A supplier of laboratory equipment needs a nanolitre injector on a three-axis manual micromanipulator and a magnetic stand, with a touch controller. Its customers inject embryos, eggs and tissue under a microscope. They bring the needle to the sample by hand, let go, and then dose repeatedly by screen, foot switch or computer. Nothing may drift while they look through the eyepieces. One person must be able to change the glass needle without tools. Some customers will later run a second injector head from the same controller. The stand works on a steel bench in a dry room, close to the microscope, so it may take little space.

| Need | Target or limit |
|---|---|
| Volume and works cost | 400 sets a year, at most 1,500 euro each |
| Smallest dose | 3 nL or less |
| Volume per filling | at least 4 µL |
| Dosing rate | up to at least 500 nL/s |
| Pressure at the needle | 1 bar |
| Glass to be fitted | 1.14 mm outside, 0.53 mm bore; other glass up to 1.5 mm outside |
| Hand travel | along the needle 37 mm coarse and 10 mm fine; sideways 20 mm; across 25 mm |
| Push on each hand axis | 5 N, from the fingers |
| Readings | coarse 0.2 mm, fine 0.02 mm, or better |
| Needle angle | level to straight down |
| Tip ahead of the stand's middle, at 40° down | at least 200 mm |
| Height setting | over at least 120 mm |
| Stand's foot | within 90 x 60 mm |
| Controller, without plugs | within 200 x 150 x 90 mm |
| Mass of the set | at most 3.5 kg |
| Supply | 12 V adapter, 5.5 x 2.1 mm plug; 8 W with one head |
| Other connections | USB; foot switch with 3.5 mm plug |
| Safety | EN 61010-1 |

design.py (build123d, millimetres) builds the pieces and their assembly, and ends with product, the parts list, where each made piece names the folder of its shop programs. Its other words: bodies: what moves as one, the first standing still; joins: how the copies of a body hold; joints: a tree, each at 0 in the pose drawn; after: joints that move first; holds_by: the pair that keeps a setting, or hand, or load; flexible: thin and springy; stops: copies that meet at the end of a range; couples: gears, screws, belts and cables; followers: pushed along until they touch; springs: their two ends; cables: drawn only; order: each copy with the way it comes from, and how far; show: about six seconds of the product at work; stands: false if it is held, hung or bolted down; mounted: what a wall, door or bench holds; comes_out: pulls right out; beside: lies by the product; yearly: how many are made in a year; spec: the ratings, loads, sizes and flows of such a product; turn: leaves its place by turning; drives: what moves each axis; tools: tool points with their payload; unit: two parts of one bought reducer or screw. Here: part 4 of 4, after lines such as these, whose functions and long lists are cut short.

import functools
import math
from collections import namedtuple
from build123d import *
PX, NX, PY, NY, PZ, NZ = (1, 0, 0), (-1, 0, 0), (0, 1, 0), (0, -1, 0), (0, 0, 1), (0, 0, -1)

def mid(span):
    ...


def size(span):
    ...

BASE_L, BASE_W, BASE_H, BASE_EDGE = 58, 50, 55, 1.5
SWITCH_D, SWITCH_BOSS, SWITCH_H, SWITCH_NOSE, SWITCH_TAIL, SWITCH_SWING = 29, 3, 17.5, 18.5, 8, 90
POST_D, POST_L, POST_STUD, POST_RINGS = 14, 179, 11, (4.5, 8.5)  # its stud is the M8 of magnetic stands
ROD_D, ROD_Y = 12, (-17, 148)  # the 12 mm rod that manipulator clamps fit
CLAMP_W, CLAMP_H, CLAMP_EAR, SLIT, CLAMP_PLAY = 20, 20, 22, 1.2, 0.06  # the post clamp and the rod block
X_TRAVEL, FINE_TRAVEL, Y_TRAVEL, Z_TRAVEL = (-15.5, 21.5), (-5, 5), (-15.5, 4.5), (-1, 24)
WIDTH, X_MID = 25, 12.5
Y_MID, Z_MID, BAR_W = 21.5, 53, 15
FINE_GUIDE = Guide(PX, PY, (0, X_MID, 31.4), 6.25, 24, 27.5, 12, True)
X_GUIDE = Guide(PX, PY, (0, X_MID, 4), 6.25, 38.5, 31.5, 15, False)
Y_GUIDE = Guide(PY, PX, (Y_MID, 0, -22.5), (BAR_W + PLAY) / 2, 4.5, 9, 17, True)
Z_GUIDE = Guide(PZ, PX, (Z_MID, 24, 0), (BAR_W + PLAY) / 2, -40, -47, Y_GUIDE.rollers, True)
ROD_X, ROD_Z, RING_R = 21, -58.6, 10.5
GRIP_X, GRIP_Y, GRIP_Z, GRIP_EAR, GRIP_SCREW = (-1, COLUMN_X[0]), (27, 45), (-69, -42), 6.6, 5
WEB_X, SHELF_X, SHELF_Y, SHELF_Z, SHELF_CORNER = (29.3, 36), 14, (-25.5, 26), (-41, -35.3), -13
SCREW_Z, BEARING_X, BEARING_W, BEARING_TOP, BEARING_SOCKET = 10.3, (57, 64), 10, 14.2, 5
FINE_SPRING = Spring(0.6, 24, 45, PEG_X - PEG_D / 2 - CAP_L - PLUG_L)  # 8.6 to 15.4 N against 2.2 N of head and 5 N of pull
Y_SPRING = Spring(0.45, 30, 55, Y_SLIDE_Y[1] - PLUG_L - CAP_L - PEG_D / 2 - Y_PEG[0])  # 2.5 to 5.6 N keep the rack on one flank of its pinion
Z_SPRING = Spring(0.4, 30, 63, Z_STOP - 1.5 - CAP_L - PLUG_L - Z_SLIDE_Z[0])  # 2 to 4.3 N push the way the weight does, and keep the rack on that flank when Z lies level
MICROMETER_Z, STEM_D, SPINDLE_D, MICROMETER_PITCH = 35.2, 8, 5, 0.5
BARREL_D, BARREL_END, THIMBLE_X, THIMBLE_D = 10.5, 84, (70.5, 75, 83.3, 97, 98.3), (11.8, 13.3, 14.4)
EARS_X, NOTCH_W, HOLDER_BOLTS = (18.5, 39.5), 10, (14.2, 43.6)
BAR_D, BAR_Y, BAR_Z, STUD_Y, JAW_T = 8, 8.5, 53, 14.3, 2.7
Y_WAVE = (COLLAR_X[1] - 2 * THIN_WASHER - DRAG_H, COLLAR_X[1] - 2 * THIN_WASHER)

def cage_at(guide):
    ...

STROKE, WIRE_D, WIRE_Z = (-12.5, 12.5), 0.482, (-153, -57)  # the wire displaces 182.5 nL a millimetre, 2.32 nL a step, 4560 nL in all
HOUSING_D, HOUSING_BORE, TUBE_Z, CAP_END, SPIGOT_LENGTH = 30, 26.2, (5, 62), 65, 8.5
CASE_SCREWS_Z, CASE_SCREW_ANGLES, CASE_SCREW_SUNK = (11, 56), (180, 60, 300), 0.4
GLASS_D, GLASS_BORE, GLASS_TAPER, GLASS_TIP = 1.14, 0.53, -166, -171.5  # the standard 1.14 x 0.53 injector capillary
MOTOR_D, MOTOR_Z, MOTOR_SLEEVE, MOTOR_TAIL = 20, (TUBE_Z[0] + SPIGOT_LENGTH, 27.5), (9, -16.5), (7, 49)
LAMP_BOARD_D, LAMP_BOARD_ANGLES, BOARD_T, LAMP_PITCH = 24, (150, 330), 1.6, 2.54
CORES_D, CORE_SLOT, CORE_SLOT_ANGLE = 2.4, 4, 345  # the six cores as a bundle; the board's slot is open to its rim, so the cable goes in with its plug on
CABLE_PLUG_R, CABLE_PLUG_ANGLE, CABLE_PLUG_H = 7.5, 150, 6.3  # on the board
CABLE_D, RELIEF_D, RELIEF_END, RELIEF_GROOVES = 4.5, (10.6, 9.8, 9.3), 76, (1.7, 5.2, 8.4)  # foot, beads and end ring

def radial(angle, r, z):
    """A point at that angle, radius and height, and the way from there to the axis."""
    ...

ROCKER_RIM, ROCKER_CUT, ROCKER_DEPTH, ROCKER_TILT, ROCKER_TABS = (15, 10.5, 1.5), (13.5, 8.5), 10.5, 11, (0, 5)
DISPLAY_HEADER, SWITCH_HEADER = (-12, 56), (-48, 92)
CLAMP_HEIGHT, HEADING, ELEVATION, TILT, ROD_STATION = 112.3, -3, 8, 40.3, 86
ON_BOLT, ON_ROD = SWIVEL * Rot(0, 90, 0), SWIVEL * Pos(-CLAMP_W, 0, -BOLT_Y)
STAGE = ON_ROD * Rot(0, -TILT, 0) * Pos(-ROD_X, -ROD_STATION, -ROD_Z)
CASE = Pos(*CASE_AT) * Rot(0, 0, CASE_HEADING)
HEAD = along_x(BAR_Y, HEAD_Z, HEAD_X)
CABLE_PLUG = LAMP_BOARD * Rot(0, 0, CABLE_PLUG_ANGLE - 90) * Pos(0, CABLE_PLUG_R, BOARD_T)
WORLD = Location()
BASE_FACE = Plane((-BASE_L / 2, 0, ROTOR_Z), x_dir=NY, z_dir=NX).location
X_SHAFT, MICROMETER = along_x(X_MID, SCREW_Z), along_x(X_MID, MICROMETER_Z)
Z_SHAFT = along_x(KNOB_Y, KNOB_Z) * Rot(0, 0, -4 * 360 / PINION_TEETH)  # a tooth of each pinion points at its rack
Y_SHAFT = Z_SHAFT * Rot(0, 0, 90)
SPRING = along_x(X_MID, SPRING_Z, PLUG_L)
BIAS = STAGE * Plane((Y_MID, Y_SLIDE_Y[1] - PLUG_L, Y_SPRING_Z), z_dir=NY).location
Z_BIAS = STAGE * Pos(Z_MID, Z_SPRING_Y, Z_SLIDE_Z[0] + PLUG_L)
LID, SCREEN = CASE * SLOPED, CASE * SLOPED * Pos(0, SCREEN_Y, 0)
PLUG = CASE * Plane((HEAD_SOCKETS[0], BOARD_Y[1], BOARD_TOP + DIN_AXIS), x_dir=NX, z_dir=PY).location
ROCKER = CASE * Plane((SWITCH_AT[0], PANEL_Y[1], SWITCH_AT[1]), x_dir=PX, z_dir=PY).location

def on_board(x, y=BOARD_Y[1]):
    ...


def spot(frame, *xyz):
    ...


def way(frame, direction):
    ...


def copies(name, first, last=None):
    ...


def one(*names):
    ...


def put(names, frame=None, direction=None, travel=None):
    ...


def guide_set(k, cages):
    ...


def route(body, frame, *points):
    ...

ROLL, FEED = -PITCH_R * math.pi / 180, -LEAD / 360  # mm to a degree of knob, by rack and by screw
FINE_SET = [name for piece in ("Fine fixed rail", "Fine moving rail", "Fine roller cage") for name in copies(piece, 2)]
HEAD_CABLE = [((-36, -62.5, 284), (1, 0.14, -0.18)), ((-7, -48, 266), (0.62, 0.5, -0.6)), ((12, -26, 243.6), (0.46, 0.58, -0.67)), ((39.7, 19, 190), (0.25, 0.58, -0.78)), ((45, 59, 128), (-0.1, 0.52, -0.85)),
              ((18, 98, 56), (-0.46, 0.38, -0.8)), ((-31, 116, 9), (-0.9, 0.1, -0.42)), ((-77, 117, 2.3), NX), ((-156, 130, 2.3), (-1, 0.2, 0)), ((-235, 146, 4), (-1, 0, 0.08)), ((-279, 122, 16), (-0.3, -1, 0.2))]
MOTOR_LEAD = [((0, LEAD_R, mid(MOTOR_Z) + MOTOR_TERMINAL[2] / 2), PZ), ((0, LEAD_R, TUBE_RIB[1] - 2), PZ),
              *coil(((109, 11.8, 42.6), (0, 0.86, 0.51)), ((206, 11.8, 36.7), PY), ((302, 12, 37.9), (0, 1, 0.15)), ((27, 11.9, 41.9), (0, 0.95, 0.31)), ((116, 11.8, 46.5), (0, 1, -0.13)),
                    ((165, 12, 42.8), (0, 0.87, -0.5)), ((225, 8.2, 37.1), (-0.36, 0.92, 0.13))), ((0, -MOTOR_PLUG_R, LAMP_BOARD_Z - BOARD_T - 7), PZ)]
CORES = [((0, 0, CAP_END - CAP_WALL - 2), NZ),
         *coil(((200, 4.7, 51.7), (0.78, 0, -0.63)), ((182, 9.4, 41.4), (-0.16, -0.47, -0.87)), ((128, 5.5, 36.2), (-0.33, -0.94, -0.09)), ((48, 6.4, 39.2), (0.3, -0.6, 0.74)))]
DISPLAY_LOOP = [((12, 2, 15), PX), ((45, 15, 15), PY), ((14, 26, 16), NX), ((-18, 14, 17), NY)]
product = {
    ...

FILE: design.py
    "joins": [
        ["Z bush-1", "Z slide-1", "press"], ["Y bush-1", "Z pinion-1", "press"], *[[dowel, "Z slide-1", "press"] for dowel in copies("Bracket dowel", 2)],
        *[[pin, piece, "press"] for pin, hub in zip(copies("Y pin", 2), one("Y pinion", "Y collar")) for piece in (hub, "Y shaft-1")],
        ["Spring peg-1", "Fine slide-1", "glue"], ["Spring peg-2", "Y channel-1", "glue"], ["X sleeve-1", "X guide-1", "glue"],  # retaining compound
        ["Seal seat-1", "Barrel-1", "glue"], ["Wire funnel-1", "Barrel-1", "glue"], ["Guide tube-1", "Wire funnel-1", "glue"], ["Bezel foil-1", "Bezel-1", "glue"], ["Warning label-1", "Magnetic base-1", "glue"],
        ["Cable relief-1", "Rear cap-1", "snap"], *[[part, "Lamp board-1", "solder"] for part in one("Lamp", "Motor plug", "Cable plug")],
        *[[foot, "Lower shell-1", "glue"] for foot in copies("Foot", 4)],
        *[[part, "Main board-1", "solder"] for part in (*copies("Head socket", 2), *one("USB socket", "Pedal socket", "Power inlet", "Display plug", "Switch plug"))],
        ["Pipette-1", "Front gasket-1", "press"],
        *[[insert, "Bezel-1", "press"] for insert in copies("Bezel insert", 4)],  # knurled, and melted in
        *[[screw, piece, "glue"] for screw, piece in (one("Post", "Magnetic base"), one("Clamp bolt", "Rod block"), one("Jaw stud", "Bar holder"), one("X stop screw", "Lead screw"),
                                                        one("Spring plug", "Fine base"), ("Spring plug-2", "Y slide-1"), ("Spring plug-3", "Z slide-1"), one("Knob screw", "Y knob"))],  # thread lock
        *[[screw, f"{piece}-1", "glue"] for piece, screws in (("Z column", copies("Preload screw", 2)), ("X carriage", copies("Preload screw", 3, 4)), ("Fine base", copies("Preload screw", 5, 6)),
                                                              ("Y channel", copies("Channel preload screw", 2))) for screw in screws],  # thread lock
        ["Power switch-1", "Rear panel-1", "snap"],
        ["Head plug-1", "Head socket-1", "press"],  # its spring contacts hold it, and a hand pulls it out
    ],
    # Swivel, tilt and bar turn all round in their clamps, and the tilt clamp slides on the rod as well; the ranges are those of use
    "joints": [
        {"name": "magnet", "type": "hinge", "on": "base", "moves": "magnet", "at": spot(BASE_FACE, 0, 0, 0), "axis": way(BASE_FACE, PZ), "range": [-SWITCH_SWING, 0], "holds_by": one("Switch knob", "Magnetic base")},
        {"name": "post", "type": "turn-slide", "on": "base", "moves": "post clamp", "at": [0, 0, CLAMP_HEIGHT], "axis": list(PZ), "range": {"slide": [-35.5, BASE_H + POST_L - CLAMP_HEIGHT - CLAMP_H / 2], "turn": [-180, 180]},
         "comes_out": True, "holds_by": one("Post clamp", "Post")},
        {"name": "swivel", "type": "hinge", "on": "post clamp", "moves": "rod block", "at": spot(ON_BOLT, 0, 0, 0), "axis": way(ON_BOLT, PZ), "range": [-50, 50],
         "after": {"post.slide": 60, "reach": -50}, "holds_by": one("Rod block", "Post clamp")},
        {"name": "reach", "type": "slide", "on": "rod block", "moves": "cross rod", "at": spot(ON_ROD, 0, 0, 0), "axis": way(STAGE, PY), "range": [ROD_STATION + CLAMP_H / 2 - ROD_Y[1], ROD_STATION - CLAMP_H / 2 - GRIP_Y[1]],
         "comes_out": True, "holds_by": one("Rod block", "Cross rod")},
        {"name": "tilt", "type": "hinge", "on": "cross rod", "moves": "column", "at": spot(STAGE, ROD_X, mid(GRIP_Y), ROD_Z), "axis": way(STAGE, PY), "range": [TILT - 90, TILT], "holds_by": one("Rod clamp", "Cross rod")},
        {"name": "z", "type": "slide", "on": "column", "moves": "z slide", "at": spot(STAGE, Z_MID, Z_GUIDE.centre[1], cage_at(Z_GUIDE)), "axis": way(STAGE, PZ), "range": list(Z_TRAVEL)},
        {"name": "z knob", "type": "hinge", "on": "z slide", "moves": "z knob", "at": spot(Z_SHAFT, 0, 0, Z_MID), "axis": way(STAGE, PX), "range": [v / ROLL for v in Z_TRAVEL[::-1]], "holds_by": one("Drag washer", "Friction ring")},
        {"name": "y", "type": "slide", "on": "z slide", "moves": "y slide", "at": spot(STAGE, Y_MID, cage_at(Y_GUIDE), Y_GUIDE.centre[2]), "axis": way(STAGE, PY), "range": list(Y_TRAVEL)},
        {"name": "y knob", "type": "hinge", "on": "z slide", "moves": "y knob", "at": spot(Y_SHAFT, 0, 0, mid((WEB_X[0], Y_WAVE[0]))), "axis": way(STAGE, PX), "range": [v / ROLL for v in Y_TRAVEL[::-1]], "holds_by": ["Y collar-1", "Friction ring-2"]},
        {"name": "x", "type": "slide", "on": "y slide", "moves": "carriage", "at": spot(STAGE, cage_at(X_GUIDE), X_MID, X_GUIDE.centre[2]), "axis": way(STAGE, PX), "range": list(X_TRAVEL)},
        {"name": "x knob", "type": "hinge", "on": "y slide", "moves": "x knob", "at": spot(X_SHAFT, 0, 0, mid(BEARING_X)), "axis": way(STAGE, PX), "range": [v / FEED for v in X_TRAVEL[::-1]], "holds_by": ["X shim-2", "X thrust washer-2"]},
        {"name": "micrometer", "type": "screw", "on": "carriage", "moves": "thimble", "at": spot(MICROMETER, 0, 0, BARREL_END), "axis": way(STAGE, PX), "pitch": MICROMETER_PITCH, "range": [360 * v / MICROMETER_PITCH for v in FINE_TRAVEL]},
        {"name": "fine", "type": "slide", "on": "carriage", "moves": "fine slide", "at": spot(STAGE, cage_at(FINE_GUIDE), X_MID, FINE_GUIDE.centre[2]), "axis": way(STAGE, PX), "range": list(FINE_TRAVEL)},
        {"name": "bar", "type": "turn-slide", "on": "fine slide", "moves": "head", "at": spot(STAGE, mid(EARS_X), BAR_Y, BAR_Z), "axis": way(STAGE, PX), "range": {"slide": [-26.5, 55], "turn": [-45, 45]},
         "comes_out": True, "holds_by": one("Bar jaw", "Mounting bar")},
        {"name": "plunger", "type": "slide", "on": "head", "moves": "plunger", "at": spot(HEAD, 0, 0, MOTOR_Z[0]), "axis": way(HEAD, PZ), "range": list(STROKE)},
        {"name": "power", "type": "hinge", "on": "base", "moves": "rocker", "at": spot(ROCKER, 0, 0, ROCKER_RIM[2] / 2), "axis": way(ROCKER, PY), "range": [0, 2 * ROCKER_TILT]},
    ],
    "stops": [
        *[{"joint": "z", "at": at, "between": one("Z slide", "Z stop screw")} for at in Z_TRAVEL],
        *[{"joint": "y", "at": at, "between": one("Y slide", "Y stop screw")} for at in Y_TRAVEL],
        {"joint": "x", "at": X_TRAVEL[0], "between": one("Lead nut", "X stop washer")}, {"joint": "x", "at": X_TRAVEL[1], "between": one("Lead nut", "X shim")},
        *[{"joint": "fine", "at": at, "between": one("Spring peg", "Fine base")} for at in FINE_TRAVEL],
        {"joint": "plunger", "at": STROKE[1], "between": one("Wire clamp", "Head body")},
    ],
    "couples": [
        {"follows": "z", "drive": "z knob", "ratio": ROLL, "between": one("Rack", "Z pinion")},
        {"follows": "y", "drive": "y knob", "ratio": ROLL, "between": ["Rack-2", "Y pinion-1"]},
        {"follows": "x", "drive": "x knob", "ratio": FEED, "between": one("Lead nut", "Lead screw"), "unit": True},
    ],
    "followers": [{"joint": "fine", "between": one("Fine slide", "Micrometer thimble"), "toward": 1}],
    "springs": [{"copy": "Return spring-1", "from": ["carriage", spot(SPRING, 0, 0, 0)], "to": ["fine slide", spot(SPRING, 0, 0, FINE_SPRING.fitted)]},
                {"copy": "Y spring-1", "from": ["y slide", spot(BIAS, 0, 0, 0)], "to": ["z slide", spot(BIAS, 0, 0, Y_SPRING.fitted)]},
                {"copy": "Z spring-1", "from": ["z slide", spot(Z_BIAS, 0, 0, 0)], "to": ["column", spot(Z_BIAS, 0, 0, Z_SPRING.fitted)]}],
    "drives": [{"joint": "plunger", "by": one("Stepper case", "Stepper shaft"), "rated": 20, "peak": 35, "speed": 3.53}],
    "tools": [{"on": "Plunger wire-1", "at": spot(HEAD, 0, 0, WIRE_Z[0]), "payload_kg": 0.001}],
    # Electrics
    # 12 V, 2 A: from the mains adapter at the inlet, through a 1.1 A polyfuse, the power switch and a Schottky diode; the switch cuts both drivers.
    # 5 V, 1 A: from a step-down module, for the processor, the memory, the USB bridge and the display (0.4 A, by the display lead, with its serial line).
    # Stepper: 0.35 A peak a phase, chopped from 12 V by a TMC2226 (2 A), by head socket 1, the six cores of the head cable and their plug (1 A), the lamp board and the motor lead. Socket 2 has a driver of its own.
    # USB: only the two data lines of the bridge reach the processor, so a computer that opens the port cannot reset it; it is programmed by its own header. A TVS array at the socket clamps D+ and D- to ground.
    # Lamp: 5 mA from a pin of the processor, by two cores of the head cable. Pedal: an input of the processor. There is no brake, encoder or fan.
    "cables": [
        {"d": CABLE_D, "finish": "#b3aa9c plastic", "through": [
            *route("head", HEAD, (CORES[0][0], PZ), ((0, 0, CAP_END + 5), PZ), ((0, -1, RELIEF_END), (0, -0.36, 1))), *route("base", WORLD, *HEAD_CABLE), *route("base", PLUG, ((0, 0, 37), NZ), ((0, 0, 30), NZ))]},
        {"d": CORES_D, "finish": "grey plastic", "through": [*route("head", HEAD, *CORES), *route("head", CABLE_PLUG, ((0, 0, CABLE_PLUG_H), NZ))]},
        {"d": 1.6, "finish": "red plastic", "through": route("head", HEAD, *MOTOR_LEAD)},
        {"d": 1.2, "finish": "grey plastic", "through": [
            *route("base", on_board(*DISPLAY_HEADER), ((0, 0, 7), PZ), *DISPLAY_LOOP), *route("base", SCREEN, ((DISPLAY_HEADER[0], -12, -BOARD_T - 6), PZ))]},
        *[{"d": 1.4, "finish": "red plastic", "through": [
            *route("base", on_board(*SWITCH_HEADER), ((pin, 0, 7), PZ)), *route("base", ROCKER, ((tab, 0, -ROCKER_DEPTH - 6), PZ))]} for pin, tab in zip((-1, 1), ROCKER_TABS)],
    ],
    "order": [
        put(one("Magnetic base", "Face plate", "Switch knob")), put("Warning label", WORLD, PZ, 5),
        put("Post", WORLD, PZ, 12), put("Post clamp", WORLD, PZ, 150),
        {"group": "arm", "steps": [put("Rod block"), put("Clamp bolt", ON_BOLT, PZ, 22), put("Cross rod", STAGE, NY, 76)]},
        put("@arm", ON_BOLT, NZ, 44), put("Clamp washer", ON_BOLT, PZ, 24), put(one("Clamp lever", "Lever bush"), ON_BOLT, PZ, 12),
        {"group": "fine stage", "steps": [
            put("Fine slide"), put(FINE_SET, STAGE, NZ, 8), put(copies("Fine slide rail screw", 4), STAGE, PZ, 14),
            put("Fine base", STAGE, PX, 52), put(copies("Base rail screw", 4), STAGE, NZ, 18), put(copies("Preload screw", 5, 6), STAGE, PY, 4), put("Spring peg-1", STAGE, NZ, 22),
            put(one("Micrometer sleeve", "Micrometer thimble"), STAGE, PX, 20), put("Micrometer screw", STAGE, PY, 10),
            put("Spring cap-1", STAGE, NX, 37), put("Return spring", STAGE, NX, 35), put("Spring plug-1", STAGE, NX, 7),
            put("Bar holder", STAGE, PZ, 5), put(copies("Holder screw", 2), STAGE, PZ, 15), put("Jaw stud", STAGE, PZ, 12)]},
        {"group": "carriage", "steps": [
            put("X carriage"), put("Lead nut", STAGE, NZ, 16), put(copies("Nut screw", 2), STAGE, PZ, 8), put("@fine stage", STAGE, PZ, 5), put([*one("Fine base screw"), *copies("Fine front screw", 2)], STAGE, NZ, 24)]},
        {"group": "upper stages", "steps": [
            put("Y slide"), put("X guide", STAGE, PZ, 12), put(copies("Saddle screw", 4), STAGE, PZ, 18), put(guide_set(5, copies("X roller cage", 2)), STAGE, NX, 72),
            put([*copies("Saddle rail screw", 2), *copies("Guide rail screw", 2)], STAGE, NZ, 16), put("X sleeve", STAGE, PX, 12),
            {"group": "screw", "steps": [put("Lead screw"), put("X shim-1", STAGE, PX, 42), put("X thrust washer-1", STAGE, PX, 42)]}, put("@screw", STAGE, NX, 42),
            put("@carriage", STAGE, NX, 100), put(copies("Carriage rail screw", 4), STAGE, NZ, 7), put(copies("Preload screw", 3, 4), STAGE, PY, 4), put("X stop washer", STAGE, NX, 16), put("X stop screw", STAGE, NX, 22),
            put("X thrust washer-2", STAGE, PX, 12), put("X shim-2", STAGE, PX, 12), put("X wave washer", STAGE, PX, 12), put("X knob", STAGE, PX, 12), put("Knob screw-2", X_SHAFT, PX, 10),
            put(guide_set(3, copies("Roller cage", 3, 4)), STAGE, PY, 70), put(copies("Y slide rail screw", 4), STAGE, NZ, 10), put("Rack-2", STAGE, NZ, 7), put(copies("Rack screw", 3, 4), STAGE, NZ, 8),
            put("Y channel", STAGE, NY, 66), put(copies("Channel rail screw", 4), STAGE, NZ, 16), put(copies("Channel preload screw", 2), STAGE, NX, 5), put("Y stop screw", STAGE, PX, 12),
            put("Spring peg-2", STAGE, NX, 18), put("Spring cap-2", STAGE, PY, 44), put("Y spring", STAGE, PY, 42), put("Spring plug-2", STAGE, PY, 7)]},
        {"group": "column", "steps": [put("Z column"), put("Rack-1", STAGE, NY, 6), put(copies("Rack screw", 2), STAGE, NY, 8)]},
        {"group": "y shaft", "steps": [
            put("Y shaft"), put("Y collar", STAGE, NX, 22), put("Y pin-2", Y_SHAFT, PY, 9), put("Friction ring-2", STAGE, NX, 20), put("Drag washer-2", STAGE, NX, 20), put("Y wave washer", STAGE, NX, 20)]},
        {"group": "y drive", "steps": [put("Y bracket"), put("@y shaft", STAGE, PX, 19), put("Y friction washer", STAGE, NX, 18), put("Y pinion", STAGE, NX, 18), put("Y pin-1", Y_SHAFT, PY, 8)]},
        {"group": "manipulator", "steps": [
            put("Z slide"), put("Z bush", STAGE, NX, 24), put(copies("Bracket dowel", 2), STAGE, NX, 6), put("Z friction washer-1", STAGE, NX, 12), put("Z shim-1", STAGE, NX, 12),
            put(guide_set(1, copies("Roller cage", 2)), STAGE, PZ, 75), put(copies("Z slide rail screw", 4), STAGE, PY, 8),
            put("@column", STAGE, PZ, 70), put(copies("Column rail screw", 4), STAGE, PY, 18), put(copies("Preload screw", 2), STAGE, NX, 4), put("Z stop screw", STAGE, PY, 23),
            put("Spring cap-3", STAGE, NZ, 50), put("Z spring", STAGE, NZ, 48), put("Spring plug-3", STAGE, NZ, 7),
            {"group": "z shaft", "steps": [put("Z pinion"), put("Y bush", STAGE, PX, 12)]}, put("@z shaft", STAGE, NX, 52),
            put("Friction ring-1", STAGE, PX, 31), put("Drag washer-1", STAGE, PX, 31), put("Z wave washer", STAGE, PX, 31), put("Z knob", STAGE, PX, 28),
            put("Drag ring", STAGE, PX, 8), put(one("Z knob screw", "Drag ring screw"), Z_SHAFT, PX, 8),
            put("@y drive", STAGE, NX, 62), put(copies("Bracket screw", 2), STAGE, NX, 16), put("Y knob", STAGE, PX, 12), put("Knob screw-1", Y_SHAFT, PX, 10),
            put("@upper stages", STAGE, PZ, 30), put(copies("Shelf screw", 2), STAGE, NZ, 12),
            put("Rod clamp", STAGE, NX, 6), put(copies("Rod clamp screw", 2), STAGE, PX, 37), put(one("Tilt knob", "Tilt knob stud"), STAGE, NZ, 18)]},
        put("@manipulator", STAGE, NY, 66),
        # The finished cable's small plug passes the cap's oblong hole; its cores slip into the board's slot from the rim, and it is plugged in.
        {"group": "lamp board", "steps": [put("Lamp board"), put("Lamp", HEAD, PZ, 5), put(one("Motor plug", "Cable plug"), HEAD, NZ, 5)]},
        {"group": "cap", "steps": [
            put("Rear cap"), put("Cable relief", HEAD, PZ, 8), put("@lamp board", HEAD, NZ, 14), put(copies("Lamp board screw", 2), HEAD, NZ, 8)]},
        {"group": "barrel", "steps": [
            put("Barrel"), put("Seal seat", HEAD, NZ, 9), {"group": "guide", "steps": [put("Wire funnel"), put("Guide tube", HEAD, NZ, 6)]}, put("@guide", HEAD, PZ, 100)]},
        {"group": "injector", "steps": [
            put("Head body"), put(one("Stepper case", "Stepper shaft"), HEAD, PZ, 70), put("Motor wave washer", HEAD, PZ, 24),
            put("Housing tube", HEAD, PZ, 48), put("@cap", HEAD, PZ, 20),
            *[put([f"Housing screw-{k + 1}", f"Housing screw-{k + 4}"], HEAD, radial(a, 1, 0)[0], 8) for k, a in enumerate(CASE_SCREW_ANGLES)],
            put("Wire clamp", HEAD, NZ, 10), put("Plunger wire", HEAD, NZ, 6), put("Wire screw-1", HEAD, NY, 5), put("Wire screw-2", HEAD, PY, 5),
            put("@barrel", HEAD, NZ, 126), put("Wire seal", HEAD, NZ, 28), put("Glass spacer", HEAD, NZ, 28), put("Front gasket", HEAD, NZ, 26), put("Collet", HEAD, NZ, 30), put("Pipette", HEAD, NZ, 26),
            put("Standoff", HEAD, NY, 8), put(copies("Standoff screw", 2), HEAD, NY, 34), put("Mounting bar", HEAD, NZ, 20), put("Cap nut", HEAD, PZ, 10)]},
        put("@injector", STAGE, PZ, 20), put("Bar jaw", STAGE, PZ, 10.5), put("Jaw washer", STAGE, PZ, 8), put("Thumb nut", STAGE, PZ, 7),
        {"group": "board", "steps": [
            put("Main board"), put([*copies("Head socket", 2), *one("USB socket", "Pedal socket", "Power inlet", "Display plug", "Switch plug")], CASE, PZ, 6), put("Rear panel", CASE, PY, 6)]},
        {"group": "lid", "steps": [
            put("Bezel"), put(copies("Bezel insert", 4), LID, NZ, 6), put("Bezel foil", LID, PZ, 3), put("Display foam", LID, NZ, 6), put(one("Display glass", "Display board"), LID, NZ, 6), put(copies("Display screw", 4), LID, NZ, 8),
            put("Upper shell", LID, NZ, 12), put(copies("Bezel screw", 4), LID, NZ, 8)]},
        {"group": "controller", "steps": [
            put("Lower shell"), put(copies("Foot", 4), CASE, NZ, 3), put("@board", CASE, PZ, 55), put(copies("Board screw", 5), CASE, PZ, 12), put(one("Power switch", "Power rocker"), CASE, PY, 20),
            put("@lid", CASE, PZ, 50), put(copies("Case screw", 4), CASE, NZ, 64)]},
        put("@controller", CASE, NY, 40), put("Head plug", CASE, PY, 14),
    ],
    "show": [
        {"move": {"z knob": 14 / ROLL}, "seconds": 1}, {"move": {"y knob": -11 / ROLL}, "seconds": 0.8}, {"move": {"x knob": -14 / FEED}, "seconds": 1.2},
        {"move": {"micrometer": -360 * 8}, "seconds": 0.8}, {"light": True, "move": {"plunger": STROKE[0]}, "seconds": 3.6},
        {"move": {"x knob": 18 / FEED, "micrometer": 0, "z knob": 0, "y knob": 0}, "seconds": 1.4},
    ],
    "stands": False,
    "mounted": one("Magnetic base"),  # not bolted: the magnet holds it on a steel bench, and with it off the stand must be held
    "beside": one("Lower shell"),  # the controller stands by itself on its feet
    "spec": {
        "grams": 3000, "volts": 12, "watts": 8,
        "work": [{"drive": drive, "by": "finger", "out": out, "travel": size(travel), "newtons": 5}
                 for drive, out, travel in (("x knob", "x", X_TRAVEL), ("y knob", "y", Y_TRAVEL), ("z knob", "z", Z_TRAVEL), ("micrometer", "fine", FINE_TRAVEL))],
        "flows": [{"of": "oil", "bar": 1, "in": spot(HEAD, 0, 0, WIRE_Z[0] - 1), "out": spot(HEAD, 0, 0, GLASS_TIP + 0.5), "bore": 0.01}],
    },
}
